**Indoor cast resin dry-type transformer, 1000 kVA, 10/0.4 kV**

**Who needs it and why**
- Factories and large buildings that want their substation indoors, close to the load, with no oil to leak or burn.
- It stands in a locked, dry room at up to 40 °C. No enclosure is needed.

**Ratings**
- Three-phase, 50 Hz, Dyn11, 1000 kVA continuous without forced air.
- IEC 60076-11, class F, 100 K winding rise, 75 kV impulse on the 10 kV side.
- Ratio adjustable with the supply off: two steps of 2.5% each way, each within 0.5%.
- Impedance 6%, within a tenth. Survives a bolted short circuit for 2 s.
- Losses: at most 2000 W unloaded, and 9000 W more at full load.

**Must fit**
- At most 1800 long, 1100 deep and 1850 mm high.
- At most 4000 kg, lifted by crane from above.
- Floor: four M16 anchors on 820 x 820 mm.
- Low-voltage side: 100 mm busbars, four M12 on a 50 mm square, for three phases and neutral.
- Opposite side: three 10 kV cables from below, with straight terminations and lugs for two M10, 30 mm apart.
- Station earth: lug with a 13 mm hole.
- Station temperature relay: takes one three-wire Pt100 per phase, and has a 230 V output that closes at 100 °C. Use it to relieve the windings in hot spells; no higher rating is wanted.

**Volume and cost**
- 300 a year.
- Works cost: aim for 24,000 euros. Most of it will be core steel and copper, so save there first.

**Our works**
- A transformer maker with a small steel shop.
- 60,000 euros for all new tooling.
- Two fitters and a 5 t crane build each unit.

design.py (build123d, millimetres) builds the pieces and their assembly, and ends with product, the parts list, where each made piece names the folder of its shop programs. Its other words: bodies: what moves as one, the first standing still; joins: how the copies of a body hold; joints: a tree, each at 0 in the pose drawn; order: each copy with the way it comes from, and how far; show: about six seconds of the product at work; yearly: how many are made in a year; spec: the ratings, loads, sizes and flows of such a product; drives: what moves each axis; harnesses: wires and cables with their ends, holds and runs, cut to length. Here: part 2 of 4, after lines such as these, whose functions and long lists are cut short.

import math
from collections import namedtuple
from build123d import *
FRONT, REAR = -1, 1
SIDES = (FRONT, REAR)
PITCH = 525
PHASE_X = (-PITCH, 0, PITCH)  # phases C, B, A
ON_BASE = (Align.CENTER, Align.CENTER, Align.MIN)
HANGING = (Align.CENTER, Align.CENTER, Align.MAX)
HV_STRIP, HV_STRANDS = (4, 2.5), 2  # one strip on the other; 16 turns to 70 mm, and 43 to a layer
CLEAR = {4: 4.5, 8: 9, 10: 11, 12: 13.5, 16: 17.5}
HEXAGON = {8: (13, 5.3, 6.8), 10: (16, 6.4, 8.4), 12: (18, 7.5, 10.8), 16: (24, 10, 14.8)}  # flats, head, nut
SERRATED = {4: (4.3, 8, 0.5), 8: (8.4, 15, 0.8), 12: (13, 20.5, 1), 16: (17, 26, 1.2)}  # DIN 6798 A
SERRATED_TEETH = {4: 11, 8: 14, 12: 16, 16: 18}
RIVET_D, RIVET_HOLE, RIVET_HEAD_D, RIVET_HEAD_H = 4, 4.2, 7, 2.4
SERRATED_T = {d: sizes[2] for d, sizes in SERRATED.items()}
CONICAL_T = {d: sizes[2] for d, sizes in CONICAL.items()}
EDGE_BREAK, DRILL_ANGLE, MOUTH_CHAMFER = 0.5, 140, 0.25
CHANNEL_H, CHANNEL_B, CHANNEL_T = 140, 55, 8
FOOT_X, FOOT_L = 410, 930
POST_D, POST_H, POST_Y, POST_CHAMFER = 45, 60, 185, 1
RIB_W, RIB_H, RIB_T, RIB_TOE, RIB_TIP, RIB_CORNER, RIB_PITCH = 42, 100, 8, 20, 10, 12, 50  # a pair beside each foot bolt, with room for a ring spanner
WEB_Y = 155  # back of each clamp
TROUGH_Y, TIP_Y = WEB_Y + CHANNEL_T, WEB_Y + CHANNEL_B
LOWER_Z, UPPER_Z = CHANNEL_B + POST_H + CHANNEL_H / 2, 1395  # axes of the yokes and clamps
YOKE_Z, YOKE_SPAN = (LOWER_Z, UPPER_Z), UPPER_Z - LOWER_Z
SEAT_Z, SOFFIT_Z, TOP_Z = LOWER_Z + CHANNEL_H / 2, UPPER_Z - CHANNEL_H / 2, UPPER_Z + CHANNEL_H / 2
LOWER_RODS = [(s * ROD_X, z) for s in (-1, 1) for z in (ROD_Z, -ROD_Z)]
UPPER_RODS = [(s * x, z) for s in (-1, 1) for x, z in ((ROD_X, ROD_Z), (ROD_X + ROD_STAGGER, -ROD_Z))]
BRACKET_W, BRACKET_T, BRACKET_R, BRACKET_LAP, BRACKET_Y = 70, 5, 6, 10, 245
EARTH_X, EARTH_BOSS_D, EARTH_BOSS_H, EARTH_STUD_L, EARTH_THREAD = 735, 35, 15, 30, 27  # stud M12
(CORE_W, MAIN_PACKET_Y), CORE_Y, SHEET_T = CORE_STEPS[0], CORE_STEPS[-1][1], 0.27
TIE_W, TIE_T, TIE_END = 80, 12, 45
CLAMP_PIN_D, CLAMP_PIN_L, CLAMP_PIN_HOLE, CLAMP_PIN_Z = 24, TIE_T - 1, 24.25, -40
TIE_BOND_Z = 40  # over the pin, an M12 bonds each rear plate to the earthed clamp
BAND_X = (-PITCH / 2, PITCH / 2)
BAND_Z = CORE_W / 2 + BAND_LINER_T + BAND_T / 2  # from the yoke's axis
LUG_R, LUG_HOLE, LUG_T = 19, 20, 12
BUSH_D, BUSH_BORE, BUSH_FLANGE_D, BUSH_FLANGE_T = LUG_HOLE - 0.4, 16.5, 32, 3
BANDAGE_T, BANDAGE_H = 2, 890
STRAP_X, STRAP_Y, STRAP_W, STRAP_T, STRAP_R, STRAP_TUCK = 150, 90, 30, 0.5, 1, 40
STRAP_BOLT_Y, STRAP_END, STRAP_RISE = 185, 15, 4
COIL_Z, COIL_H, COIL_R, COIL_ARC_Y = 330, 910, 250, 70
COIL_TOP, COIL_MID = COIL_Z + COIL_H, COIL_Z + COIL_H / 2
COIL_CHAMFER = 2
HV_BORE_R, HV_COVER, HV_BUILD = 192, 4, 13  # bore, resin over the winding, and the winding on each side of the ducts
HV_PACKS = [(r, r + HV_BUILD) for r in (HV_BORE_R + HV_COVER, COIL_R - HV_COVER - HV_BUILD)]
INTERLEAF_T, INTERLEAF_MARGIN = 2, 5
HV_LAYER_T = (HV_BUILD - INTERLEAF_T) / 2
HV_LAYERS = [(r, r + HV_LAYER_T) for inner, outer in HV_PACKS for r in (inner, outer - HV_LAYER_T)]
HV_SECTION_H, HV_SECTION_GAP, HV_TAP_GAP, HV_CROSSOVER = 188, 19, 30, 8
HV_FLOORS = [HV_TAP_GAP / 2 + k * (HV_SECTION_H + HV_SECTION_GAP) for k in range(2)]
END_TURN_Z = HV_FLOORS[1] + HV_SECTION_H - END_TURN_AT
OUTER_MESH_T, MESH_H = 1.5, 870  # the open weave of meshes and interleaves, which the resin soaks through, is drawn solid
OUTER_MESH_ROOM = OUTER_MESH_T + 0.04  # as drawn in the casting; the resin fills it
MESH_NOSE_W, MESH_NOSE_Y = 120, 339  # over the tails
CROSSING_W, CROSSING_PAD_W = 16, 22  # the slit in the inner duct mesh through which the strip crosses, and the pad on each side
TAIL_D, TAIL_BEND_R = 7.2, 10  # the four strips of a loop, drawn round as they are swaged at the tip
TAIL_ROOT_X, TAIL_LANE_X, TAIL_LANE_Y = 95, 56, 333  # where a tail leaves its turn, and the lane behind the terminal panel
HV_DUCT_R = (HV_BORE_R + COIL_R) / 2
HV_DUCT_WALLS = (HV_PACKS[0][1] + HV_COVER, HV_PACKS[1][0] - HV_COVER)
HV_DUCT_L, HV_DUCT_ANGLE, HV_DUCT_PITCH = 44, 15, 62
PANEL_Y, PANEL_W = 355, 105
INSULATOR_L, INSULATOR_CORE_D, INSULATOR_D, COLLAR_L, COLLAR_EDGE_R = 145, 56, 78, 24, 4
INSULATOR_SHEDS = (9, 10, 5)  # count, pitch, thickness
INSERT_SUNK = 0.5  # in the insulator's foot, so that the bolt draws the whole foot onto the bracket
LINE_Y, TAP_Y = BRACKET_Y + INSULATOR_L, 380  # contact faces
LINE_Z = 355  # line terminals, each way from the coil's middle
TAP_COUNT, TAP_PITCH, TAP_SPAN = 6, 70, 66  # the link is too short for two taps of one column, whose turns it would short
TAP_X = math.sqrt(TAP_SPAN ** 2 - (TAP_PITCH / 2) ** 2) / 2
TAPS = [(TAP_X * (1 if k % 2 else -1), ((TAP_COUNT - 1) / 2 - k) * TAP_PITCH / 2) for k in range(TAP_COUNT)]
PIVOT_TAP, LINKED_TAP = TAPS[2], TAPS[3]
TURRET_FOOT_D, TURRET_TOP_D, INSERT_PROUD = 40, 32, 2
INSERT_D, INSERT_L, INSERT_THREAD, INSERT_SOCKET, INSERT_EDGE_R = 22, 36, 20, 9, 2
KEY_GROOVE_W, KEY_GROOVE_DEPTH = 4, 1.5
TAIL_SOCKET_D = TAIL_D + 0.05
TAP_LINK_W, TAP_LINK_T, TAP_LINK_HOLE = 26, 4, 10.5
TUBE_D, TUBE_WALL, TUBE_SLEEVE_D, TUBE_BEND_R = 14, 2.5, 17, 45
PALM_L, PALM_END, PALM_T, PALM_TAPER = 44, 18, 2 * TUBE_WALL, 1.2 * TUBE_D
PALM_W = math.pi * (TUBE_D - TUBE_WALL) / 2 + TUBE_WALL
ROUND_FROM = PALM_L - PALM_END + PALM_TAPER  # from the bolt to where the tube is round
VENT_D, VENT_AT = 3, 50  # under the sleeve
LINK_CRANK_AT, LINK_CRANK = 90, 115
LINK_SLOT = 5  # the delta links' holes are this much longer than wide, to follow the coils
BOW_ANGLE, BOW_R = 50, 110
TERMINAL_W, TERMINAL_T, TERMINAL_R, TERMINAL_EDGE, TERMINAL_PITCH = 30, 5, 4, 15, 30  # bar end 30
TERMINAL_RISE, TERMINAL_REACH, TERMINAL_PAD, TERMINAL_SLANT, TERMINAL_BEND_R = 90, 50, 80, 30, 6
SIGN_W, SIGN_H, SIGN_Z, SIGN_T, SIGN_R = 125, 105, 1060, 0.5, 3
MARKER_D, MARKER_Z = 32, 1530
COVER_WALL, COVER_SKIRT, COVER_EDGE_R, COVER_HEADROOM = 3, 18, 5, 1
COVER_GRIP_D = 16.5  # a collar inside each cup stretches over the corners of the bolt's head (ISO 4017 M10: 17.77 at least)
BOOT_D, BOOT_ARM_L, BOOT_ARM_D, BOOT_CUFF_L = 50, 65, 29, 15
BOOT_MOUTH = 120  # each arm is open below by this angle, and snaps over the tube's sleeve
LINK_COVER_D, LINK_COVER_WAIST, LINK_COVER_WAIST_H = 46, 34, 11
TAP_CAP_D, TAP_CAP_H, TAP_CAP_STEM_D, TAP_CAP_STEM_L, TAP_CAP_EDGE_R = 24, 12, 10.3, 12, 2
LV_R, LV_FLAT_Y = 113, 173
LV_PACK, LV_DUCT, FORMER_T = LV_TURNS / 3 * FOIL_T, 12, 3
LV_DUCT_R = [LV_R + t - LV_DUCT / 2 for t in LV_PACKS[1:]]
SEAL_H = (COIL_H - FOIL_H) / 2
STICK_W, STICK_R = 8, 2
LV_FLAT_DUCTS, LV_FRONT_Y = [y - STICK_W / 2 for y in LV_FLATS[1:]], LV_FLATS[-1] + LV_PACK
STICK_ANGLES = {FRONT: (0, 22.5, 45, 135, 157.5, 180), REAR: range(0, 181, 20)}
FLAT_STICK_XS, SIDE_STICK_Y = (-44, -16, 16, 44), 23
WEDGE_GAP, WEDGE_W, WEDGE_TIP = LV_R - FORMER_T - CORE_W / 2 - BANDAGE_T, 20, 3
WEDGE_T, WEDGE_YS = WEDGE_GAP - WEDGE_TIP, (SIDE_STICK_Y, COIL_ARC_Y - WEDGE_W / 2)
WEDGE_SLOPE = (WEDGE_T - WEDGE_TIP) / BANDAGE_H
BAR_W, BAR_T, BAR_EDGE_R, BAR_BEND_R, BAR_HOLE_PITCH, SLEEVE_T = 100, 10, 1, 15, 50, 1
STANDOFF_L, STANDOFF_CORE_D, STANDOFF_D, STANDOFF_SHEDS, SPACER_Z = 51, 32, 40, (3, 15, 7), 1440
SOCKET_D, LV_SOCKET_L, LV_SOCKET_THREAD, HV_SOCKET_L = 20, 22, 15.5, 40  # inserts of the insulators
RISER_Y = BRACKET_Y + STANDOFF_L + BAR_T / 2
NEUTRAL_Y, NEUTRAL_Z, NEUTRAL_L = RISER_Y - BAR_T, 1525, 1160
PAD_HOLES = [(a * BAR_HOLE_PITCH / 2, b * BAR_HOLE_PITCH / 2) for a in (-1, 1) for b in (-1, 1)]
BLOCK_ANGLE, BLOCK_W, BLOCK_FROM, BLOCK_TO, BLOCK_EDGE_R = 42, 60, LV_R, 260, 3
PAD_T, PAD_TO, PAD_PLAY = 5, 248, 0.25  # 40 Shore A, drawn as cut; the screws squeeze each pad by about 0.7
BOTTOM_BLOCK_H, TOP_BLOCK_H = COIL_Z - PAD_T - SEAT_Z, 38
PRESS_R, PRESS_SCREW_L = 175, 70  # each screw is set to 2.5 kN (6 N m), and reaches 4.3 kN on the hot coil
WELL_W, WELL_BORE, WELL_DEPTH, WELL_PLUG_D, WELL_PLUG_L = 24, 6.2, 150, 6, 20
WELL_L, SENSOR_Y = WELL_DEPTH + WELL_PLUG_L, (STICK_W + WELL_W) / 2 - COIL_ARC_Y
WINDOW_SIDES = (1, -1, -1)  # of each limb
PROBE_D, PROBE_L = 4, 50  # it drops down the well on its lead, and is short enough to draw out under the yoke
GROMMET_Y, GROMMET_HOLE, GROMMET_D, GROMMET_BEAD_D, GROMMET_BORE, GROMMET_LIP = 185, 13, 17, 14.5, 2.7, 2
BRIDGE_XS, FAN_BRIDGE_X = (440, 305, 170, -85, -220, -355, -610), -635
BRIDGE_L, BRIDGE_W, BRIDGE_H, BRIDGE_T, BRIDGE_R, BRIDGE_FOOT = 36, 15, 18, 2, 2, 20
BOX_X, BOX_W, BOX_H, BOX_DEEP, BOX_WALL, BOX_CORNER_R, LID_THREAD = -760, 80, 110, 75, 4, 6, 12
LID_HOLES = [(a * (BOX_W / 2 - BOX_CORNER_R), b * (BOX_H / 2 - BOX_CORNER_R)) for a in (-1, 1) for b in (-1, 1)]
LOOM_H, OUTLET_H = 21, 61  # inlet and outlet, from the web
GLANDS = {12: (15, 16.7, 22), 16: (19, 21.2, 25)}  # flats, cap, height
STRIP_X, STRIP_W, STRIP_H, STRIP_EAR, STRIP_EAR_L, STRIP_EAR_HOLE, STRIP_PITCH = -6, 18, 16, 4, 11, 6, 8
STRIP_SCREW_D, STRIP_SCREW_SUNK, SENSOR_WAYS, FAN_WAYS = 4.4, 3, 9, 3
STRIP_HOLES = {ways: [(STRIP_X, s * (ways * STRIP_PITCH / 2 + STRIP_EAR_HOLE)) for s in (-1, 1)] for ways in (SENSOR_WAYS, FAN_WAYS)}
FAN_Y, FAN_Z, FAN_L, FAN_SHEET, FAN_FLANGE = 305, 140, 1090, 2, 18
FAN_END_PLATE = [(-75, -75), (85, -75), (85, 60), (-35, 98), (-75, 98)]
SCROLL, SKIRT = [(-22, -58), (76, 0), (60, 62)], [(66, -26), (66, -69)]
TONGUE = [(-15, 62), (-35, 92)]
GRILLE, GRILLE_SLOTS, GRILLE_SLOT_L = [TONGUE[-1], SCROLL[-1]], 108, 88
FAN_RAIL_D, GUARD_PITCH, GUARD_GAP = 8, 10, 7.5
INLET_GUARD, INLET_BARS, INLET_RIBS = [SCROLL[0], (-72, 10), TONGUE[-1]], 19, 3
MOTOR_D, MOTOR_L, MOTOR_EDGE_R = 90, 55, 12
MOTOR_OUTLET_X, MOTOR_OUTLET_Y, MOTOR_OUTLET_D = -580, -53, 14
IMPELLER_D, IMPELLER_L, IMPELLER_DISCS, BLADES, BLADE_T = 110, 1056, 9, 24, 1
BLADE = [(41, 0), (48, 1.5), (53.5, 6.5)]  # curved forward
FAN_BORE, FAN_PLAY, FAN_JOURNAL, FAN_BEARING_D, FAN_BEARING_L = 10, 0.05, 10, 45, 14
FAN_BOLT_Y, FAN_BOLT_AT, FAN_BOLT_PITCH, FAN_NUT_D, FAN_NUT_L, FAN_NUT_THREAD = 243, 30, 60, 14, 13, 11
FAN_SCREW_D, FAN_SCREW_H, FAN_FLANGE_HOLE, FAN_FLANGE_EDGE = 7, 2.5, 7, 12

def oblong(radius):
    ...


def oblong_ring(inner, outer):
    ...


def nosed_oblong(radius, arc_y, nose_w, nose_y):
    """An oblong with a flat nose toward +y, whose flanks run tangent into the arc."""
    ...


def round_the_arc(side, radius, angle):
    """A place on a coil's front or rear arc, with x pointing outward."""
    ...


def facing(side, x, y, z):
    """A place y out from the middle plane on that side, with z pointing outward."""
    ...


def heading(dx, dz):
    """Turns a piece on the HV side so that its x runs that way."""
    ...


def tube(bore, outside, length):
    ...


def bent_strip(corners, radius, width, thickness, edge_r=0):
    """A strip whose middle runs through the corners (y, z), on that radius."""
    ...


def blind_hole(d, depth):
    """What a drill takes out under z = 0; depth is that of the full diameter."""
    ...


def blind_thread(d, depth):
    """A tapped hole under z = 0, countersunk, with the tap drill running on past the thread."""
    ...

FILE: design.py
# ---------------------------------------------------------------- Insulators

def grooved_plug(diameter, length):
    """The outside of an insert, face on z = 0. The resin keys into its groove and its knurl, and the buried end is rounded against the field."""
    with BuildPart() as plug:
        Cylinder(diameter / 2, length, align=HANGING)
        chamfer(plug.edges().sort_by(Axis.Z)[-1], EDGE_BREAK)
        fillet(plug.edges().sort_by(Axis.Z)[0], INSERT_EDGE_R)
        with Locations((0, 0, -(length + KEY_GROOVE_W) / 2)):
            add(tube(diameter - 2 * KEY_GROOVE_DEPTH, diameter, KEY_GROOVE_W), mode=Mode.SUBTRACT)
    return plug.part


def insulator_insert(length, thread):
    """Tapped M10, and closed against the resin."""
    with BuildPart() as insert:
        add(grooved_plug(SOCKET_D, length))
        add(blind_thread(10, thread), mode=Mode.SUBTRACT)
    return insert.part


def make_lv_insulator_insert():
    return insulator_insert(LV_SOCKET_L, LV_SOCKET_THREAD)


def make_hv_insulator_insert():
    return insulator_insert(HV_SOCKET_L, INSERT_THREAD)


STANDOFF_ENDS = [Rot(180, 0, 0), Pos(0, 0, STANDOFF_L)]
INSULATOR_ENDS = [Pos(0, 0, INSERT_SUNK) * Rot(180, 0, 0), Pos(0, 0, INSULATOR_L)]


def ribbed(length, core, outside, sheds):
    """The section through an insulator's core and sheds, about its middle."""
    count, pitch, thickness = sheds
    with BuildSketch() as section:
        RectangleRounded(core, length, INSERT_EDGE_R)
        with GridLocations(0, pitch, 1, count):
            SlotOverall(outside, thickness)
    return section.sketch


def make_lv_standoff():
    """The inserts stand proud, so that the bolts draw metal onto metal."""
    section = ribbed(STANDOFF_L - 2 * INSERT_PROUD, STANDOFF_CORE_D, STANDOFF_D, STANDOFF_SHEDS)
    with BuildPart() as body:
        with BuildSketch(Plane.XZ):
            with Locations((0, STANDOFF_L / 2)):
                add(section)
            split(bisect_by=Plane.YZ)
        revolve(axis=Axis.Z)
        with Locations(STANDOFF_ENDS):
            add(grooved_plug(SOCKET_D, LV_SOCKET_L), mode=Mode.SUBTRACT)
    return body.part


def make_hv_insulator():
    """Sheds between two plain collars. It stands on its whole foot; at the head the insert stands proud and carries the terminal."""
    length = INSULATOR_L - INSERT_PROUD
    section = ribbed(length, INSULATOR_CORE_D, INSULATOR_D, INSULATOR_SHEDS)
    with BuildPart() as body:
        with BuildSketch(Plane.XZ):
            with Locations((0, length / 2)):
                add(section)
                with GridLocations(0, length - COLLAR_L, 1, 2):
                    RectangleRounded(INSULATOR_D, COLLAR_L, COLLAR_EDGE_R)
            split(bisect_by=Plane.YZ)
        revolve(axis=Axis.Z)
        Cylinder(SOCKET_D / 2 - EDGE_BREAK, INSERT_SUNK, align=ON_BASE, mode=Mode.SUBTRACT)
        with Locations(INSULATOR_ENDS):
            add(grooved_plug(SOCKET_D, HV_SOCKET_L), mode=Mode.SUBTRACT)
    return body.part


# ---------------------------------------------------------------- HV coils: places are from the coil's middle

UPPER_HALF, LOWER_HALF = HALVES = [Location(), Rot(0, 180, 0)]
# The middle of each section, with z pointing away from the gap at which it starts
SECTIONS = [Pos(0, 0, z + HV_SECTION_H / 2) * Rot(0, turn, 0) for z, turn in zip(HV_FLOORS, (180, 0))]
INTERLEAVES = [half * section for half in HALVES for section in SECTIONS]
TURNING_ENDS = (1, -1)  # the end of a section at which the inner pack, and the outer, climbs to its second layer
LINE_PLACES = [facing(REAR, 0, LINE_Y, z) for z in (LINE_Z, -LINE_Z)]
TAP_PLACES = [facing(REAR, x, TAP_Y, z) for x, z in TAPS]
TAPPED_Z = [z + TAP_PITCH for _, z in TAPS[::2]]  # turns 309, 325 and 341 of a half

# A tail leaves its turn at z, on the left or right flank of the panel, and passes the points (x, z) on the way to its insert.
# Down the panel the taps belong to each half in turn, so that the link's five places give 618, 634, 650, 666 and 682 turns
Tail = namedtuple("Tail", "flank z insert via", defaults=[()])
UPPER_TAILS = [Tail(-1, END_TURN_Z, LINE_PLACES[0]), *[Tail(-1, z, insert) for z, insert in zip(TAPPED_Z, TAP_PLACES[::2])]]
LOWER_TAILS = [Tail(1, -END_TURN_Z, LINE_PLACES[1]),
               Tail(-1, -TAPPED_Z[0], TAP_PLACES[1], [(-TAP_X / 2, -TAPPED_Z[0]), ((TAP_X + TAIL_LANE_X) / 2, -TAPPED_Z[2])]),
               Tail(-1, -TAPPED_Z[1], TAP_PLACES[3], [(0, -TAPPED_Z[1])]),
               Tail(1, -TAPPED_Z[2], TAP_PLACES[5])]


def tail_corners(tail):
    root_y = COIL_ARC_Y + math.sqrt((sum(HV_LAYERS[-1]) / 2) ** 2 - TAIL_ROOT_X ** 2)
    tip = (tail.insert * Pos(0, 0, INSERT_SOCKET - INSERT_L)).position
    lane = [(tail.flank * TAIL_LANE_X, tail.z), *tail.via, (tip.X, tip.Z)]
    return [(tail.flank * TAIL_ROOT_X, root_y, tail.z), *[(x, TAIL_LANE_Y, z) for x, z in lane], tuple(tip)]


def hv_tails(tails):
    """At each end and tap the strip itself is drawn out in an unbroken loop, 125 long or more, so that the only joint lies that far from the enamelled turns."""
    with BuildPart() as loops:
        for tail in tails:
            with BuildLine() as middle:
                FilletPolyline(*tail_corners(tail), radius=TAIL_BEND_R)
            with BuildSketch(Plane(tail.insert).offset(INSERT_SOCKET - INSERT_L)):
                Circle(TAIL_D / 2)
            sweep(path=middle.wire())
        extrude(oblong(HV_LAYERS[-1][1] - HV_STRANDS * HV_STRIP[1]), COIL_H / 2, both=True, mode=Mode.SUBTRACT)
    return loops.part


def layer_climb(pack, beyond=0):
    """Where the strip passes a pack's interleaf, as a section sees it; it reaches so far beyond the section's end."""
    with BuildPart() as climb:
        with Locations((0, COIL_ARC_Y + sum(HV_PACKS[pack]) / 2, TURNING_ENDS[pack] * (HV_SECTION_H - HV_CROSSOVER + beyond) / 2)):
            Box(HV_CROSSOVER, HV_CROSSOVER, HV_CROSSOVER + beyond)
    return climb.part


def hv_sections():
    """Half a phase: two sections, each wound from the gap between them, with two layers inside the ducts and two outside."""
    first, second, third, _ = (COIL_ARC_Y + sum(layer) / 2 for layer in HV_LAYERS)
    lane, gap_z, strips = COIL_ARC_Y + HV_DUCT_R, HV_FLOORS[1] - HV_SECTION_GAP / 2, HV_STRANDS * HV_STRIP[1]
    near, far = HV_SECTION_GAP / 2 + HV_CROSSOVER, HV_SECTION_GAP / 2 + HV_SECTION_H - HV_CROSSOVER
    with BuildPart() as winding:
        with BuildSketch(*[Plane.XY.offset(z) for z in HV_FLOORS]):
            for layer in HV_LAYERS:
                add(oblong_ring(*layer))
        extrude(amount=HV_SECTION_H)
        with Locations((0, first, gap_z)):
            Box(HV_CROSSOVER, strips, HV_SECTION_GAP)
        for pack in range(len(HV_PACKS)):
            with Locations(SECTIONS):
                add(layer_climb(pack))
        # Between the ducts the strip crosses to the section's far end, where the outer layer therefore finishes
        for way in (-1, 1):
            corners = [(y, gap_z + way * z) for y, z in ((second, near), (lane, near), (lane, far), (third, far))]
            add(bent_strip(corners, HV_CROSSOVER, HV_CROSSOVER, strips))
    return winding.part


def hv_winding(half, tails):
    with BuildPart() as winding:
        with Locations(half):
            add(hv_sections())
        add(hv_tails(tails))
    return winding.part


def make_upper_hv_winding():
    return hv_winding(UPPER_HALF, UPPER_TAILS)


def make_lower_hv_winding():
    return hv_winding(LOWER_HALF, LOWER_TAILS)


def glass_wrap(inner, outer, height=MESH_H):
    with BuildPart() as wrap:
        extrude(oblong_ring(inner, outer), height / 2, both=True)
    return wrap.part


def interleaf(pack):
    """The layer insulation of one section: dry glass cloth, wound onto a pack's first layer. It stands out at both ends, and is notched where the strip climbs."""
    inner = HV_PACKS[pack][0] + HV_LAYER_T
    with BuildPart() as cloth:
        add(glass_wrap(inner, inner + INTERLEAF_T, HV_SECTION_H + 2 * INTERLEAF_MARGIN))
        add(layer_climb(pack, INTERLEAF_MARGIN), mode=Mode.SUBTRACT)
    return cloth.part


def make_inner_interleaf():
    return interleaf(0)


def make_outer_interleaf():
    return interleaf(1)


def make_glass_mesh():
    """The bed of the winding: plies of stiff glass grid that lie on the inner mould, and keep the bore from cracking."""
    return glass_wrap(HV_BORE_R, HV_PACKS[0][0])


def make_inner_duct_mesh():
    """The duct bars lie on it. Where the strip crosses in place of a bar it is slit, and padded with plies to the height of the bars."""
    with BuildPart() as mesh:
        with BuildSketch():
            with Locations([(s * (CROSSING_W + CROSSING_PAD_W) / 2, COIL_ARC_Y + HV_DUCT_R) for s in (-1, 1)]):
                Rectangle(CROSSING_PAD_W, COIL_R)
            add(oblong_ring(*HV_DUCT_WALLS), mode=Mode.INTERSECT)
            add(oblong_ring(HV_PACKS[0][1], HV_DUCT_WALLS[0]))
        extrude(amount=MESH_H / 2, both=True)
        with Locations((0, COIL_ARC_Y + HV_DUCT_R)):
            Box(CROSSING_W, COIL_R, 2 * (HV_FLOORS[1] + HV_SECTION_H), mode=Mode.SUBTRACT)
    return mesh.part


def make_outer_duct_mesh():
    """Wound tight over duct bars and pads, it is the bed of the outer layers. Each section's strip comes up through a window."""
    with BuildPart() as mesh:
        add(glass_wrap(HV_DUCT_WALLS[1], HV_PACKS[1][0]))
        with Locations([section * Pos(0, COIL_ARC_Y + HV_DUCT_WALLS[1], HV_SECTION_H / 2 - HV_CROSSOVER) for section in INTERLEAVES]):
            Box(CROSSING_W, CROSSING_W, CROSSING_W, mode=Mode.SUBTRACT)
    return mesh.part


def make_outer_glass_mesh(thickness=OUTER_MESH_T):
    """Wrapped over the last layer and the tails, with a hole for each insert; it keeps the thin skin and the terminal panel from cracking."""
    coil = nosed_oblong(HV_PACKS[1][1], COIL_ARC_Y, MESH_NOSE_W, MESH_NOSE_Y)
    with BuildPart() as mesh:
        with BuildSketch():
            add(coil)
            offset(amount=thickness)
            add(coil, mode=Mode.SUBTRACT)
        extrude(amount=MESH_H / 2, both=True)
        with Locations(LINE_PLACES + TAP_PLACES):
            Hole(INSERT_D / 2, LINE_Y - TAIL_LANE_Y)
    return mesh.part


def make_terminal_insert():
    """Tapped M10 in front; the winding's tail is brazed into the back."""
    with BuildPart() as insert:
        add(grooved_plug(INSERT_D, INSERT_L))
        add(blind_thread(10, INSERT_THREAD), mode=Mode.SUBTRACT)
        with Locations(Pos(0, 0, -INSERT_L) * Rot(180, 0, 0)):
            add(blind_hole(TAIL_SOCKET_D, INSERT_SOCKET), mode=Mode.SUBTRACT)
    return insert.part


def make_hv_casting():
    angles = [(side, a) for side in SIDES for a in range(HV_DUCT_ANGLE, 180, HV_DUCT_ANGLE) if (side, a) != (REAR, 90)]
    with BuildPart() as casting:
        with BuildSketch():
            add(nosed_oblong(COIL_R, COIL_ARC_Y, PANEL_W, PANEL_Y))
            add(oblong(HV_BORE_R), mode=Mode.SUBTRACT)
        extrude(amount=COIL_H / 2, both=True)
        chamfer(casting.faces().filter_by(Axis.Z).edges(), COIL_CHAMFER)
        # Cooling ducts, left out where the winding crosses over; the mould's bars have round flanks, and are curved to lie on both duct meshes
        with BuildSketch():
            with Locations([round_the_arc(side, HV_DUCT_R, a) for side, a in angles]):
                Circle(HV_DUCT_L / 2)
            with GridLocations(2 * HV_DUCT_R, HV_DUCT_PITCH, 2, 3):
                Circle(HV_DUCT_L / 2)
            add(oblong_ring(*HV_DUCT_WALLS), mode=Mode.INTERSECT)
        extrude(amount=COIL_H / 2, both=True, mode=Mode.SUBTRACT)
        # A turret round each terminal
        for places, face in ((LINE_PLACES, LINE_Y), (TAP_PLACES, TAP_Y)):
            with Locations([place * Pos(0, 0, PANEL_Y - face) for place in places]):
                Cone(TURRET_FOOT_D / 2, TURRET_TOP_D / 2, face - INSERT_PROUD - PANEL_Y, align=ON_BASE)
        # The room of what is cast in
        for shape in (make_glass_mesh(), make_inner_duct_mesh(), make_outer_duct_mesh(), make_upper_hv_winding(), make_lower_hv_winding(),
                      make_outer_glass_mesh(OUTER_MESH_ROOM)):
            add(shape, mode=Mode.SUBTRACT)
        for places, shape in ((INTERLEAVES, make_inner_interleaf()), (INTERLEAVES, make_outer_interleaf()),
                              (LINE_PLACES + TAP_PLACES, grooved_plug(INSERT_D, INSERT_L))):
            with Locations(places):
                add(shape, mode=Mode.SUBTRACT)
    return casting.part


def make_warning_sign():
    with BuildPart() as sign:
        with BuildSketch(Plane.XZ) as triangle:
            Polygon((-SIGN_W / 2, 0), (SIGN_W / 2, 0), (0, SIGN_H), align=None)
            fillet(triangle.vertices(), SIGN_R)
        extrude(amount=COIL_R + 1)
        add(tube(2 * COIL_R, 2 * (COIL_R + SIGN_T), SIGN_H), mode=Mode.INTERSECT)
    return sign.part


def make_phase_marker():
    with BuildPart() as marker:
        Cylinder(MARKER_D / 2, SIGN_T, align=ON_BASE)
    return marker.part


# ---------------------------------------------------------------- HV connections: each runs from a bolt at the origin

SHORT_SPAN, LONG_SPAN = (math.hypot(n * PITCH, 2 * LINE_Z) for n in (1, 2))
BOW_SPAN = UPPER_Z - COIL_MID - LINE_Z
SHORT_ROUTE = [(0, 0, 0), (SHORT_SPAN, 0, 0)]
LONG_ROUTE = [(0, 0, 0), (LINK_CRANK_AT, 0, 0), (LINK_CRANK_AT + LINK_CRANK, 0, LINK_CRANK),
              (LONG_SPAN - LINK_CRANK_AT - LINK_CRANK, 0, LINK_CRANK), (LONG_SPAN - LINK_CRANK_AT, 0, 0), (LONG_SPAN, 0, 0)]
BOW_ROUTE = [(0, 0, 0), (BOW_SPAN / 2, BOW_SPAN / 2 * math.tan(math.radians(BOW_ANGLE)), 0), (BOW_SPAN, 0, 0)]


def route_ends(route):
    """A plane at each bolt, with x pointing along the tube."""
    return [Plane(end, x_dir=Vector(near) - Vector(end), z_dir=(0, 0, 1)) for end, near in (route[:2], route[:-3:-1])]


def bent_tube(route, radius, bore, outside):
    """The round length between the two flattened ends."""
    first, last = route_ends(route)
    start, end = (plane.origin + plane.x_dir * ROUND_FROM for plane in (first, last))
    with BuildPart() as piece:
        with BuildLine() as middle:
            if len(route) > 2:
                FilletPolyline(start, *route[1:-1], end, radius=radius)
            else:
                Line(start, end)
        with BuildSketch(Plane(start, x_dir=(0, 0, 1), z_dir=first.x_dir)):
            Circle(outside / 2)
            Circle(bore / 2, mode=Mode.SUBTRACT)
        sweep(path=middle.wire())
    return piece.part


def palm(slot):
    """A tube's end, pressed shut and pierced for M10; the hole is drawn out along the tube by slot."""
    with BuildPart() as end:
        with BuildSketch(Plane.YZ.offset(PALM_L - PALM_END)):
            SlotOverall(PALM_W, PALM_T)
        with BuildSketch(Plane.YZ.offset(ROUND_FROM)):
            Circle(TUBE_D / 2)
        loft()
        with BuildSketch(Plane.YZ.offset(-PALM_END)):
            SlotOverall(PALM_W, PALM_T)
        extrude(amount=PALM_L)
        with BuildSketch():
            SlotOverall(CLEAR[10] + slot, CLEAR[10])
        extrude(amount=PALM_T, both=True, mode=Mode.SUBTRACT)
    return end.part


def connector(route, radius=TUBE_BEND_R, slot=LINK_SLOT):
    with BuildPart() as link:
        add(bent_tube(route, radius, TUBE_D - 2 * TUBE_WALL, TUBE_D))
        with Locations(route_ends(route)):
            add(palm(slot))
            # The tinning bath drains through a hole behind each palm
            with Locations((VENT_AT, 0)):
                Cylinder(VENT_D / 2, TUBE_SLEEVE_D, mode=Mode.SUBTRACT)
    return link.part


def make_short_delta_link():
    return connector(SHORT_ROUTE)


def make_long_delta_link():
    return connector(LONG_ROUTE)


def make_hv_lead():
    return connector(BOW_ROUTE, BOW_R, slot=0)


def make_tube_sleeve(route, radius=TUBE_BEND_R):
    return bent_tube(route, radius, TUBE_D, TUBE_SLEEVE_D)


def on_terminal_pad(from_end):
    """A place in the middle of the terminal's slanting pad, so far from its end, with z pointing away from the coil."""
    return Pos(0, -TERMINAL_RISE, TERMINAL_T / 2 + TERMINAL_REACH) * Rot(TERMINAL_SLANT, 0, 0) * Pos(0, TERMINAL_PAD - from_end)


def terminal_corners():
    """Up from the insulator's bolt, which is the origin, then outward, and down the pad."""
    pad = [tuple(on_terminal_pad(from_end).position)[1:] for from_end in (TERMINAL_PAD, 0)]
    return [(TERMINAL_PITCH + TERMINAL_EDGE, TERMINAL_T / 2), (-TERMINAL_RISE, TERMINAL_T / 2), *pad]


TERMINAL_SEAT_HOLES = [Pos(0, y, TERMINAL_T / 2) for y in (0, TERMINAL_PITCH)]  # the hole in the tail takes a test lead
TERMINAL_LUG_HOLES = [on_terminal_pad(TERMINAL_EDGE + k * TERMINAL_PITCH) for k in range(2)]


def make_hv_terminal():
    """Bar end 30 for the cable's lug. The pad slants outward, so that a straight termination passes clear of the coil's terminals and links."""
    with BuildPart() as terminal:
        add(bent_strip(terminal_corners(), TERMINAL_BEND_R + TERMINAL_T / 2, TERMINAL_W, TERMINAL_T))
        ends = terminal.faces().filter_by(lambda face: math.isclose(face.area, TERMINAL_W * TERMINAL_T, rel_tol=1e-6))
        fillet(ends.edges().filter_by(Axis.X, reverse=True), TERMINAL_R)
        with Locations(TERMINAL_SEAT_HOLES + TERMINAL_LUG_HOLES):
            Cylinder(CLEAR[10] / 2, 2 * TERMINAL_T, mode=Mode.SUBTRACT)
    return terminal.part


def make_tap_link():
    with BuildPart() as link:
        with BuildSketch():
            with Locations((TAP_SPAN / 2, 0)):
                SlotCenterToCenter(TAP_SPAN, TAP_LINK_W)
            with Locations((0, 0), (TAP_SPAN, 0)):
                Circle(TAP_LINK_HOLE / 2, mode=Mode.SUBTRACT)
        extrude(amount=TAP_LINK_T)
    return link.part


# ---------------------------------------------------------------- Terminal covers: the contact face is z = 0

def cover_ceiling(clamped):
    """Over a bolt that clamps so much copper."""
    return clamped + CONICAL_T[10] + HEXAGON[10][1] + COVER_HEADROOM


def cup(diameter, top, edge_r):
    with BuildPart() as body:
        with Locations((0, 0, top)):
            Cylinder(diameter / 2, top + COVER_SKIRT, align=HANGING)
        fillet(body.edges().sort_by(Axis.Z)[-1], edge_r)
    return body.part


def head_collar(ceiling):
    with BuildPart() as collar:
        with Locations((0, 0, ceiling - HEXAGON[10][1])):
            add(tube(COVER_GRIP_D, COVER_GRIP_D + 2 * COVER_WALL, HEXAGON[10][1]))
    return collar.part


def boot_arm(wall):
    """Along x, over a palm and on to the tube's sleeve; with no wall, the room inside and its mouth."""
    root, tip = BOOT_ARM_D / 2 - COVER_WALL + wall, TUBE_SLEEVE_D / 2 + wall
    with BuildPart() as arm:
        with BuildSketch():
            Polygon((0, 0), (BOOT_ARM_L, 0), (BOOT_ARM_L, tip), (BOOT_ARM_L - BOOT_CUFF_L, tip), (PALM_L - PALM_END, root), (0, root), align=None)
        revolve(axis=Axis.X)
        if not wall:
            with BuildSketch(Plane.YZ):
                Polygon((0, 0), *[(s * BOOT_ARM_D * math.tan(math.radians(BOOT_MOUTH / 2)), -BOOT_ARM_D) for s in (-1, 1)], align=None)
                Rectangle(BOOT_ARM_D - COVER_WALL, 2 * BOOT_ARM_D, mode=Mode.INTERSECT)
            extrude(amount=BOOT_ARM_L, dir=(1, 0, 0))
    return arm.part


def boot(*turns):
    """A cup over the turret, with an arm for each tube; their palms lie on the insert in this order."""
    ceiling = cover_ceiling(len(turns) * PALM_T)
    arms = [turn * Pos(0, 0, (k + 0.5) * PALM_T) for k, turn in enumerate(turns)]
    with BuildPart() as cover:
        add(cup(BOOT_D, ceiling + COVER_WALL, COVER_EDGE_R))
        with Locations(arms):
            add(boot_arm(COVER_WALL))
            add(boot_arm(0), mode=Mode.SUBTRACT)
        add(cup(BOOT_D - 2 * COVER_WALL, ceiling, COVER_EDGE_R - COVER_WALL), mode=Mode.SUBTRACT)
        add(head_collar(ceiling))
    return cover.part


SHORT_HEADING, LONG_HEADING, LEAD_HEADING = heading(PITCH, -2 * LINE_Z), heading(-2 * PITCH, -2 * LINE_Z), heading(0, 1)


def make_end_boot():
    return boot(Location())


def make_corner_boot():
    return boot(SHORT_HEADING, LEAD_HEADING * Rot(0, 0, BOW_ANGLE))


def make_through_boot():
    return boot(LONG_HEADING, LEAD_HEADING * Rot(0, 0, BOW_ANGLE))


def make_link_cover():
    """A cup over each of the tap link's bolts, and a waist over the link."""
    ceiling, bolts = cover_ceiling(TAP_LINK_T), [(0, 0), (TAP_SPAN, 0)]
    with BuildPart() as cover:
        for wall, mode in ((0, Mode.ADD), (COVER_WALL, Mode.SUBTRACT)):
            with BuildSketch(Plane.YZ) as waist:
                with Locations((0, -COVER_SKIRT)):
                    Rectangle(LINK_COVER_WAIST - 2 * wall, COVER_SKIRT + LINK_COVER_WAIST_H - wall, align=(Align.CENTER, Align.MIN))
                fillet(waist.vertices().group_by(Axis.Y)[-1], COVER_EDGE_R - wall)
            extrude(amount=TAP_SPAN, mode=mode)
            with Locations(bolts):
                add(cup(LINK_COVER_D - 2 * wall, ceiling + COVER_WALL - wall, COVER_EDGE_R - wall), mode=mode)
        with Locations(bolts):
            add(head_collar(ceiling))
    return cover.part


def make_tap_cap():
    """Its stem is pushed into the thread of an idle tap."""
    with BuildPart() as cap:
        Cylinder(TAP_CAP_D / 2, TAP_CAP_H, align=ON_BASE)
        Cylinder(TAP_CAP_STEM_D / 2, TAP_CAP_STEM_L, align=HANGING)
        ends = cap.edges().filter_by(GeomType.CIRCLE).sort_by(Axis.Z)
        fillet([ends[0], ends[-1]], TAP_CAP_EDGE_R)
    return cap.part

# ---------------------------------------------------------------- Temperature sensors

def make_sensor_well():
    """A pultruded bar that is bonded flat to both foil packs: its bore lies 2.9 from each, and 8.9 from the duct's air."""
    with BuildPart() as well:
        with BuildSketch():
            RectangleRounded(LV_DUCT, WELL_W, STICK_R)
            Circle(WELL_BORE / 2, mode=Mode.SUBTRACT)
        extrude(amount=WELL_L)
    return well.part


def make_well_plug():
    """It shuts the well against the draught, and the probe stands on it."""
    with BuildPart() as plug:
        Cylinder(WELL_PLUG_D / 2, WELL_PLUG_L, align=ON_BASE)
    return plug.part


def make_pt100_probe():
    with BuildPart() as probe:
        Cylinder(PROBE_D / 2, PROBE_L, align=ON_BASE)
        fillet(probe.edges().sort_by(Axis.Z)[0], EDGE_BREAK)
    return probe.part


def make_grommet():
    with BuildPart() as grommet:
        Cylinder(GROMMET_HOLE / 2, CHANNEL_T, align=ON_BASE)
        Cylinder(GROMMET_BEAD_D / 2, GROMMET_LIP, align=HANGING)
        with Locations((0, 0, CHANNEL_T)):
            Cylinder(GROMMET_D / 2, GROMMET_LIP, align=ON_BASE)
        Hole(GROMMET_BORE / 2)
    return grommet.part


def bridge_corners():
    """A hat that is welded on by its feet; a cable tie passes under its crown."""
    y, toe, low, high = (BRIDGE_L - BRIDGE_T) / 2, BRIDGE_L / 2 + BRIDGE_FOOT, BRIDGE_T / 2, BRIDGE_H - BRIDGE_T / 2
    return [(-toe, low), (-y, low), (-y, high), (y, high), (y, low), (toe, low)]


def make_cable_bridge():
    return bent_strip(bridge_corners(), BRIDGE_R + BRIDGE_T / 2, BRIDGE_W, BRIDGE_T)


# ---------------------------------------------------------------- Fan

FAN_ENDS = [Pos(s * FAN_L / 2, 0) * Rot(0, 90 * s, 0) for s in (-1, 1)]
FAN_NUTS = [Pos(0, FAN_BOLT_Y - FAN_Y, LOWER_Z - FAN_Z + s * FAN_BOLT_PITCH / 2) * end for end in FAN_ENDS for s in (-1, 1)]


def curved_sheet(points, thickness):
    """The section of a sheet that is rolled to an arc through three points."""
    with BuildSketch() as section:
        with BuildLine():
            ThreePointArc(*points)
        trace(line_width=thickness)
    return section.sketch


def make_fan_housing():
    """Air enters through the guard from under the clamp. Scroll and tongue throw it up and 35 degrees inward, at the feet of the coils' rear ducts."""
    guard = Edge.make_three_point_arc(*INLET_GUARD)
    inner, outer = (Vector(0, y, z) for y, z in GRILLE)
    with BuildPart() as housing:
        # End plates, flanged along their outer edge
        with BuildSketch(Plane.YZ.offset(-FAN_L / 2), Plane.YZ.offset(FAN_L / 2 - FAN_SHEET)):
            Polygon(*FAN_END_PLATE, align=None)
        extrude(amount=FAN_SHEET)
        (y, low), (_, high) = FAN_END_PLATE[1:3]
        with Locations([(s * (FAN_L + FAN_FLANGE) / 2, y - FAN_SHEET / 2, low) for s in (-1, 1)]):
            Box(FAN_FLANGE, FAN_SHEET, high - low, align=ON_BASE)
            with Locations([facing(REAR, 0, FAN_SHEET / 2, z) for z in (FAN_FLANGE_EDGE, high - low - FAN_FLANGE_EDGE)]):
                Hole(FAN_FLANGE_HOLE / 2, FAN_SHEET)
        # Motor, with its cable outlet, and the far bearing
        with Locations(FAN_ENDS[0]):
            Cylinder(MOTOR_D / 2, MOTOR_L, align=ON_BASE)
        fillet(housing.edges().sort_by(Axis.X)[0], MOTOR_EDGE_R)
        with Locations(facing(REAR, MOTOR_OUTLET_X, MOTOR_OUTLET_Y, 0)):
            Cylinder(MOTOR_OUTLET_D / 2, MOTOR_OUTLET_D, align=ON_BASE)
        with Locations(FAN_ENDS[1]):
            Cylinder(FAN_BEARING_D / 2, FAN_BEARING_L, align=ON_BASE)
        with Locations(FAN_ENDS):
            Hole(FAN_BORE / 2, FAN_JOURNAL)
        # Scroll, tongue, skirt and grille with their rails, and the bars and ribs of the inlet guard
        with BuildSketch(Plane.YZ.offset(FAN_SHEET - FAN_L / 2)):
            with BuildLine():
                for sheet in (TONGUE, SKIRT, GRILLE):
                    Line(*sheet)
            trace(line_width=FAN_SHEET)
            add(curved_sheet(SCROLL, FAN_SHEET))
            with Locations(SCROLL + TONGUE + SKIRT):
                Circle(FAN_RAIL_D / 2)
            with Locations([guard @ ((k + 1) / (INLET_BARS + 1)) for k in range(INLET_BARS)]):
                Circle((GUARD_PITCH - GUARD_GAP) / 2)
        extrude(amount=FAN_L - 2 * FAN_SHEET, dir=(1, 0, 0))
        with BuildSketch(*[Plane.YZ.offset(FAN_L * (k + 1) / (INLET_RIBS + 1) - FAN_L / 2) for k in range(INLET_RIBS)]):
            add(curved_sheet(INLET_GUARD, 2 * FAN_SHEET))
        extrude(amount=FAN_SHEET / 2, both=True)
        # Heads of the screws that hold the end plates on the rails, and of one in the middle rail
        heads = [Pos(0, y, z) * end for end in FAN_ENDS for y, z in SCROLL + TONGUE + SKIRT]
        with Locations([*heads, facing(REAR, 0, SCROLL[1][0] + FAN_RAIL_D / 2 - FAN_SHEET / 2, SCROLL[1][1])]):
            Cylinder(FAN_SCREW_D / 2, FAN_SCREW_H, align=ON_BASE)
        # Rivet nuts M8
        with Locations(FAN_NUTS):
            Cylinder(FAN_NUT_D / 2, FAN_NUT_L, align=HANGING)
            Hole(8 / 2, FAN_NUT_THREAD)
        # Slots of the grille
        with Locations(Plane((inner + outer) / 2, x_dir=(1, 0, 0), z_dir=outer - inner)):
            with GridLocations(GUARD_PITCH, 0, GRILLE_SLOTS, 1):
                Box(GUARD_GAP, 2 * FAN_SHEET, GRILLE_SLOT_L, mode=Mode.SUBTRACT)
    return housing.part


def make_fan_impeller():
    with BuildPart() as impeller:
        with BuildSketch(Plane.YZ.offset(-IMPELLER_L / 2)):
            with PolarLocations(0, BLADES):
                add(curved_sheet(BLADE, BLADE_T))
        extrude(amount=IMPELLER_L, dir=(1, 0, 0))
        with GridLocations(IMPELLER_L / (IMPELLER_DISCS - 1), 0, IMPELLER_DISCS, 1):
            Cylinder(IMPELLER_D / 2, FAN_SHEET, rotation=(0, 90, 0))
        with Locations([end * Pos(0, 0, FAN_JOURNAL - FAN_PLAY) for end in FAN_ENDS]):
            Cylinder((FAN_BORE - FAN_PLAY) / 2, FAN_JOURNAL + (FAN_L - IMPELLER_L) / 2, align=HANGING)
    return impeller.part


# ---------------------------------------------------------------- Terminal boxes: the station's cables leave them away from the coils

BOX_INLET = Pos(BOX_W / 2, 0, LOOM_H) * Rot(0, 90, 0)
TOP_OUTLET, BOTTOM_OUTLET = (facing(side, 0, BOX_H / 2, OUTLET_H) for side in SIDES)


def make_terminal_box(outlet, floor_holes):
    with BuildPart() as box:
        with BuildSketch():
            RectangleRounded(BOX_W, BOX_H, BOX_CORNER_R)
        extrude(amount=BOX_DEEP)
        with BuildSketch(Plane.XY.offset(BOX_WALL)):
            Rectangle(BOX_W - 2 * BOX_WALL, BOX_H - 2 * BOX_WALL)
            with Locations(LID_HOLES):
                Circle(BOX_CORNER_R - 1, mode=Mode.SUBTRACT)
        extrude(amount=BOX_DEEP, mode=Mode.SUBTRACT)
        with Locations([(x, y, BOX_DEEP) for x, y in LID_HOLES]):
            Hole(4 / 2, LID_THREAD)
        with Locations(floor_holes):
            Hole(CLEAR[4] / 2)
        for place, d in ((BOX_INLET, 12), (outlet, 16)):
            with Locations(place):
                Hole(d / 2, BOX_WALL)
    return box.part


def make_terminal_box_lid():
    with BuildPart() as lid:
        with BuildSketch():
            RectangleRounded(BOX_W, BOX_H, BOX_CORNER_R)
        extrude(amount=BOX_WALL)
        fillet(lid.edges().group_by(Axis.Z)[-1], 1.5)
        with Locations(LID_HOLES):
            Hole(CLEAR[4] / 2)
    return lid.part


def make_terminal_strip(ways):
    with BuildPart() as strip:
        with Locations((STRIP_X, 0)):
            Box(STRIP_W, ways * STRIP_PITCH + 2 * STRIP_EAR_L, STRIP_EAR, align=ON_BASE)
            Box(STRIP_W, ways * STRIP_PITCH, STRIP_H, align=ON_BASE)
        with Locations((STRIP_X, 0, STRIP_H)):
            with GridLocations(STRIP_W / 2, STRIP_PITCH, 2, ways):
                Hole(STRIP_SCREW_D / 2, STRIP_SCREW_SUNK)
        with Locations(STRIP_HOLES[ways]):
            Hole(CLEAR[4] / 2)
    return strip.part


def make_gland(d, bore):
    """Tightened onto its cable."""
    flats, cap, height = GLANDS[d]
    with BuildPart() as gland:
        with Locations((0, 0, 5.5)):
            Cylinder(cap / 2, height - 5.5, align=ON_BASE)
            Cylinder(d / 2, 13.5, align=HANGING)
        fillet(gland.edges().sort_by(Axis.Z)[-1], 4)
        add(hexagon(flats, 3.5))
        Hole(bore / 2)
    return gland.part


# ---------------------------------------------------------------- Standard parts

def hexagon(flats, height):
    with BuildPart() as head:
        Cylinder(flats / math.sqrt(3) + 0.1, height, align=ON_BASE)
        chamfer(head.edges().filter_by(GeomType.CIRCLE), flats / 15)
        with BuildSketch():
            RegularPolygon(flats / 2, 6, major_radius=False)
        extrude(amount=height, mode=Mode.INTERSECT)
    return head.part


def make_bolt(d, length):
    flats, head, _ = HEXAGON[d]
    with BuildPart() as bolt:
        Cylinder(d / 2, length, align=HANGING)
        chamfer(bolt.edges().sort_by(Axis.Z)[0], 0.6)
        add(hexagon(flats, head))
    return bolt.part


def make_nut(d, height=None):
    flats, _, full_height = HEXAGON[d]
    with BuildPart() as nut:
        add(hexagon(flats, height or full_height))
        Hole(d / 2)
    return nut.part


def make_rivet(grip):
    """As set, with a round head at each end."""
    ball_r = ((RIVET_HEAD_D / 2) ** 2 + RIVET_HEAD_H ** 2) / (2 * RIVET_HEAD_H)
    with BuildPart() as rivet:
        with Locations((0, 0, RIVET_HEAD_H - ball_r)):
            Sphere(ball_r)
        split(bisect_by=Plane.XY)
        Cylinder(RIVET_D / 2, grip / 2, align=HANGING)
        mirror(about=Plane.XY.offset(-grip / 2))
    return rivet.part


def make_rod(d, length):
    with BuildPart() as rod:
        Cylinder(d / 2, length, align=HANGING)
        chamfer(rod.edges().filter_by(GeomType.CIRCLE), 0.6)
    return rod.part


def make_set_screw(d, length):
    with BuildPart() as screw:
        add(make_rod(d, length))
        with BuildSketch():
            RegularPolygon(d / 4, 6, major_radius=False)
        extrude(amount=-0.6 * d, mode=Mode.SUBTRACT)
    return screw.part


def make_serrated_washer(d):
    """Drawn pressed flat; its teeth cut through paint where a joint carries the protective earth."""
    hole, outside, thickness = SERRATED[d]
    with BuildPart() as washer:
        with BuildSketch():
            Circle(outside / 2)
            Circle(hole / 2, mode=Mode.SUBTRACT)
            with PolarLocations(outside / 2, SERRATED_TEETH[d]):
                Rectangle((outside - hole) / 2, thickness, mode=Mode.SUBTRACT)
        extrude(amount=thickness)
    return washer.part


def make_pan_screw(length):
    """ISO 7045, M4."""
    with BuildPart() as screw:
        Cylinder(8 / 2, 3.1, align=ON_BASE)
        fillet(screw.edges().sort_by(Axis.Z)[-1], 1.6)
        Cylinder(4 / 2, length, align=HANGING)
        with BuildSketch(Plane.XY.offset(3.1)):
            Rectangle(4, 1)
            Rectangle(1, 4)
        extrude(amount=-2, mode=Mode.SUBTRACT)
    return screw.part


# ---------------------------------------------------------------- Places

def lifted(places, height):
    return [place * Pos(0, 0, height) for place in places]


def in_each_phase(places, z=0):
    return [Pos(x, 0, z) * place for x in PHASE_X for place in places]


def upright(side, way=1):
    """Turns a piece that faces that side so that its y points up (way = 1) or down."""
    return Rot(0, 0, 0 if side * way == FRONT else 180)


def duct_sticks(radius, flat_y):
    """The sticks of one duct: round the arcs, along the sides and across the flat."""
    return ([round_the_arc(side, radius, a) for side in SIDES for a in STICK_ANGLES[side]]
            + [Pos(s * radius, side * SIDE_STICK_Y) for s in (-1, 1) for side in SIDES]
            + [Pos(x, -flat_y) for x in FLAT_STICK_XS])


def driven(gap):
    """Where a wedge comes tight on its fixed mate in that gap."""
    return Pos(gap, 0, BANDAGE_H + (WEDGE_GAP - gap) / WEDGE_SLOPE) * Rot(0, 180, 0)


PHASES, COILS = in_each_phase([Location()]), in_each_phase([Location()], COIL_MID)
FEET = [Pos(s * FOOT_X, 0, CHANNEL_B) for s in (-1, 1)]
POSTS = [foot * Pos(0, side * POST_Y) for foot in FEET for side in SIDES]
FOOT_BOLTS = lifted(POSTS, POST_H + CHANNEL_T)
POST_RIBS = [Pos(s * FOOT_X + t * RIB_PITCH / 2, side * TROUGH_Y, CHANNEL_B + POST_H + CHANNEL_T) * upright(side)
             for side in SIDES for s in (-1, 1) for t in (-1, 1)]
TIES = [facing(side, x, WEB_Y - TIE_T, LOWER_Z) * upright(side) for side in SIDES for x in PHASE_X]
TIE_BOLTS = [facing(side, x, TROUGH_Y, UPPER_Z) for side in SIDES for x in PHASE_X]
CLAMP_PINS = [facing(side, x, WEB_Y, UPPER_Z + CLAMP_PIN_Z) for side in SIDES for x in PHASE_X]
BOND_BOLTS = [facing(REAR, x, TROUGH_Y, LOWER_Z + TIE_BOND_Z) for x in PHASE_X]
BANDS = [Pos(x, 0, z) * Rot(0, turn, 0) for z in YOKE_Z for turn in (180, 0) for x in BAND_X]
FRONT_LUGS, REAR_LUGS = ([facing(side, x, WEB_Y, z + way * BAND_Z) * upright(side, way) for z in YOKE_Z for way in (-1, 1) for x in BAND_X]
                         for side in SIDES)
ROD_SPOTS = [[(x, z + dz) for x, dz in rods] for z, rods in zip(YOKE_Z, (LOWER_RODS, UPPER_RODS))]
RODS = [facing(FRONT, x, 0, z) for spots in ROD_SPOTS for x, z in spots]
ROD_SEATS = [facing(side, x, TROUGH_Y, z) for side in SIDES for spots in ROD_SPOTS for x, z in spots]
ROD_NUTS = lifted(ROD_SEATS, SERRATED_T[16])
BAND_NUTS = lifted(FRONT_LUGS, LUG_T + BUSH_FLANGE_T) + lifted(REAR_LUGS, LUG_T)
EARTH = facing(REAR, EARTH_X, TROUGH_Y, LOWER_Z)
STRAP_BOLT = Pos(STRAP_X, STRAP_BOLT_Y, TOP_Z + STRAP_T)
BLOCK_SPOTS = [round_the_arc(side, PRESS_R, a) for side in SIDES for a in (180 - BLOCK_ANGLE, BLOCK_ANGLE)]
BOTTOM_BLOCKS = in_each_phase(BLOCK_SPOTS, COIL_Z - PAD_T)
TOP_BLOCKS = in_each_phase([spot * Rot(180, 0, 0) for spot in BLOCK_SPOTS], COIL_TOP + PAD_T)
PRESSURE_PLATES = in_each_phase(BLOCK_SPOTS, COIL_TOP + PAD_T + TOP_BLOCK_H)
LOCK_NUTS = in_each_phase([spot * Rot(180, 0, 0) for spot in BLOCK_SPOTS], SOFFIT_Z)
STICK_SPOTS = [spot for r, y in zip(LV_DUCT_R, LV_FLAT_DUCTS) for spot in duct_sticks(r, y)]
# Four pairs of wedges stand along each straight side, and one at the rear, where the former's arc stops the driven wedge higher
WEDGE_SPOTS = [Rot(0, 0, turn) * Pos(CORE_W / 2 + BANDAGE_T, side * y) for turn in (0, 180) for side in SIDES for y in WEDGE_YS]
REAR_WEDGE = Rot(0, 0, 90) * Pos(WEB_Y + BANDAGE_T, 0)
REAR_WEDGE_GAP = COIL_ARC_Y + math.sqrt((LV_R - FORMER_T) ** 2 - (WEDGE_W / 2) ** 2) - WEB_Y - BANDAGE_T
FIXED_WEDGES = in_each_phase([*WEDGE_SPOTS, REAR_WEDGE], COIL_MID - BANDAGE_H / 2)
DRIVEN_WEDGES = in_each_phase([*[spot * driven(WEDGE_GAP) for spot in WEDGE_SPOTS], REAR_WEDGE * driven(REAR_WEDGE_GAP)], COIL_MID - BANDAGE_H / 2)
SEALS = in_each_phase([Pos(0, 0, COIL_Z), Pos(0, 0, COIL_TOP - SEAL_H)])
STANDOFFS, HV_INSULATORS = ([facing(side, x, BRACKET_Y, UPPER_Z) for x in PHASE_X] for side in SIDES)
SPACERS = [facing(FRONT, x, RISER_Y + BAR_T / 2, SPACER_Z) for x in PHASE_X]
LV_SOCKETS = [place * end for place in STANDOFFS + SPACERS for end in STANDOFF_ENDS]
HV_SOCKETS = [place * end for place in HV_INSULATORS for end in INSULATOR_ENDS]
BRACKET_BOLTS = [place * Rot(180, 0, 0) * Pos(0, 0, BRACKET_T) for place in STANDOFFS + HV_INSULATORS]
RISER_BOLTS = lifted(STANDOFFS, STANDOFF_L + BAR_T) + [place * Rot(180, 0, 0) * Pos(0, 0, BAR_T) for place in SPACERS]
BAR_NUTS = lifted(SPACERS, STANDOFF_L + BAR_T)
NEUTRAL_BOLTS = [facing(FRONT, x + dx, RISER_Y + BAR_T / 2, NEUTRAL_Z + dz) for x in PHASE_X for dx, dz in PAD_HOLES]
NEUTRAL_NUTS = [place * Rot(180, 0, 0) * Pos(0, 0, 2 * BAR_T) for place in NEUTRAL_BOLTS]
HV_TERMINALS = lifted(HV_INSULATORS, INSULATOR_L)
STARTS, FINISHES = (in_each_phase([place], COIL_MID) for place in LINE_PLACES)
# The delta: C's start to B's finish, B's start to A's finish, and A's start across both to C's finish
SHORT_LINKS = [place * SHORT_HEADING for place in lifted(STARTS[:2], PALM_T / 2)]
LONG_LINK = STARTS[2] * Pos(0, 0, PALM_T / 2) * LONG_HEADING
HV_LEADS = [place * LEAD_HEADING for place in lifted(STARTS, 1.5 * PALM_T)]
LEAD_BOLTS, FINISH_BOLTS = lifted(STARTS + HV_TERMINALS, 2 * PALM_T), lifted(FINISHES, PALM_T)
TAP_LINKS = [facing(REAR, x + PIVOT_TAP[0], TAP_Y, COIL_MID + PIVOT_TAP[1]) * heading(2 * TAP_X, -TAP_PITCH / 2) for x in PHASE_X]
PIVOT_BOLTS = lifted(TAP_LINKS, TAP_LINK_T)
TAP_BOLTS = [place * Pos(TAP_SPAN, 0) for place in PIVOT_BOLTS]
END_BOOTS = [place * turn * Rot(0, 0, 180) for place, turn in zip(FINISHES, (LONG_HEADING, SHORT_HEADING, SHORT_HEADING))]
IDLE_TAPS = [k for k, tap in enumerate(TAPS) if tap not in (PIVOT_TAP, LINKED_TAP)]
TAP_CAPS = in_each_phase([TAP_PLACES[k] for k in IDLE_TAPS], COIL_MID)
SENSORS = [Pos(x + side * LV_DUCT_R[0], SENSOR_Y, COIL_TOP) for x, side in zip(PHASE_X, WINDOW_SIDES)]
BRIDGES = [facing(REAR, x, TROUGH_Y, UPPER_Z) for x in BRIDGE_XS] + [facing(REAR, FAN_BRIDGE_X, TROUGH_Y, LOWER_Z)]
BOX, FAN_BOX = BOXES = [facing(REAR, BOX_X, TROUGH_Y, z) for z in (UPPER_Z, LOWER_Z)]
STRIP_SCREWS = [box * Pos(x, y) for box, ways in zip(BOXES, (SENSOR_WAYS, FAN_WAYS)) for x, y in STRIP_HOLES[ways]]
LID_SCREWS = [box * Pos(x, y, BOX_DEEP + BOX_WALL) for box in BOXES for x, y in LID_HOLES]
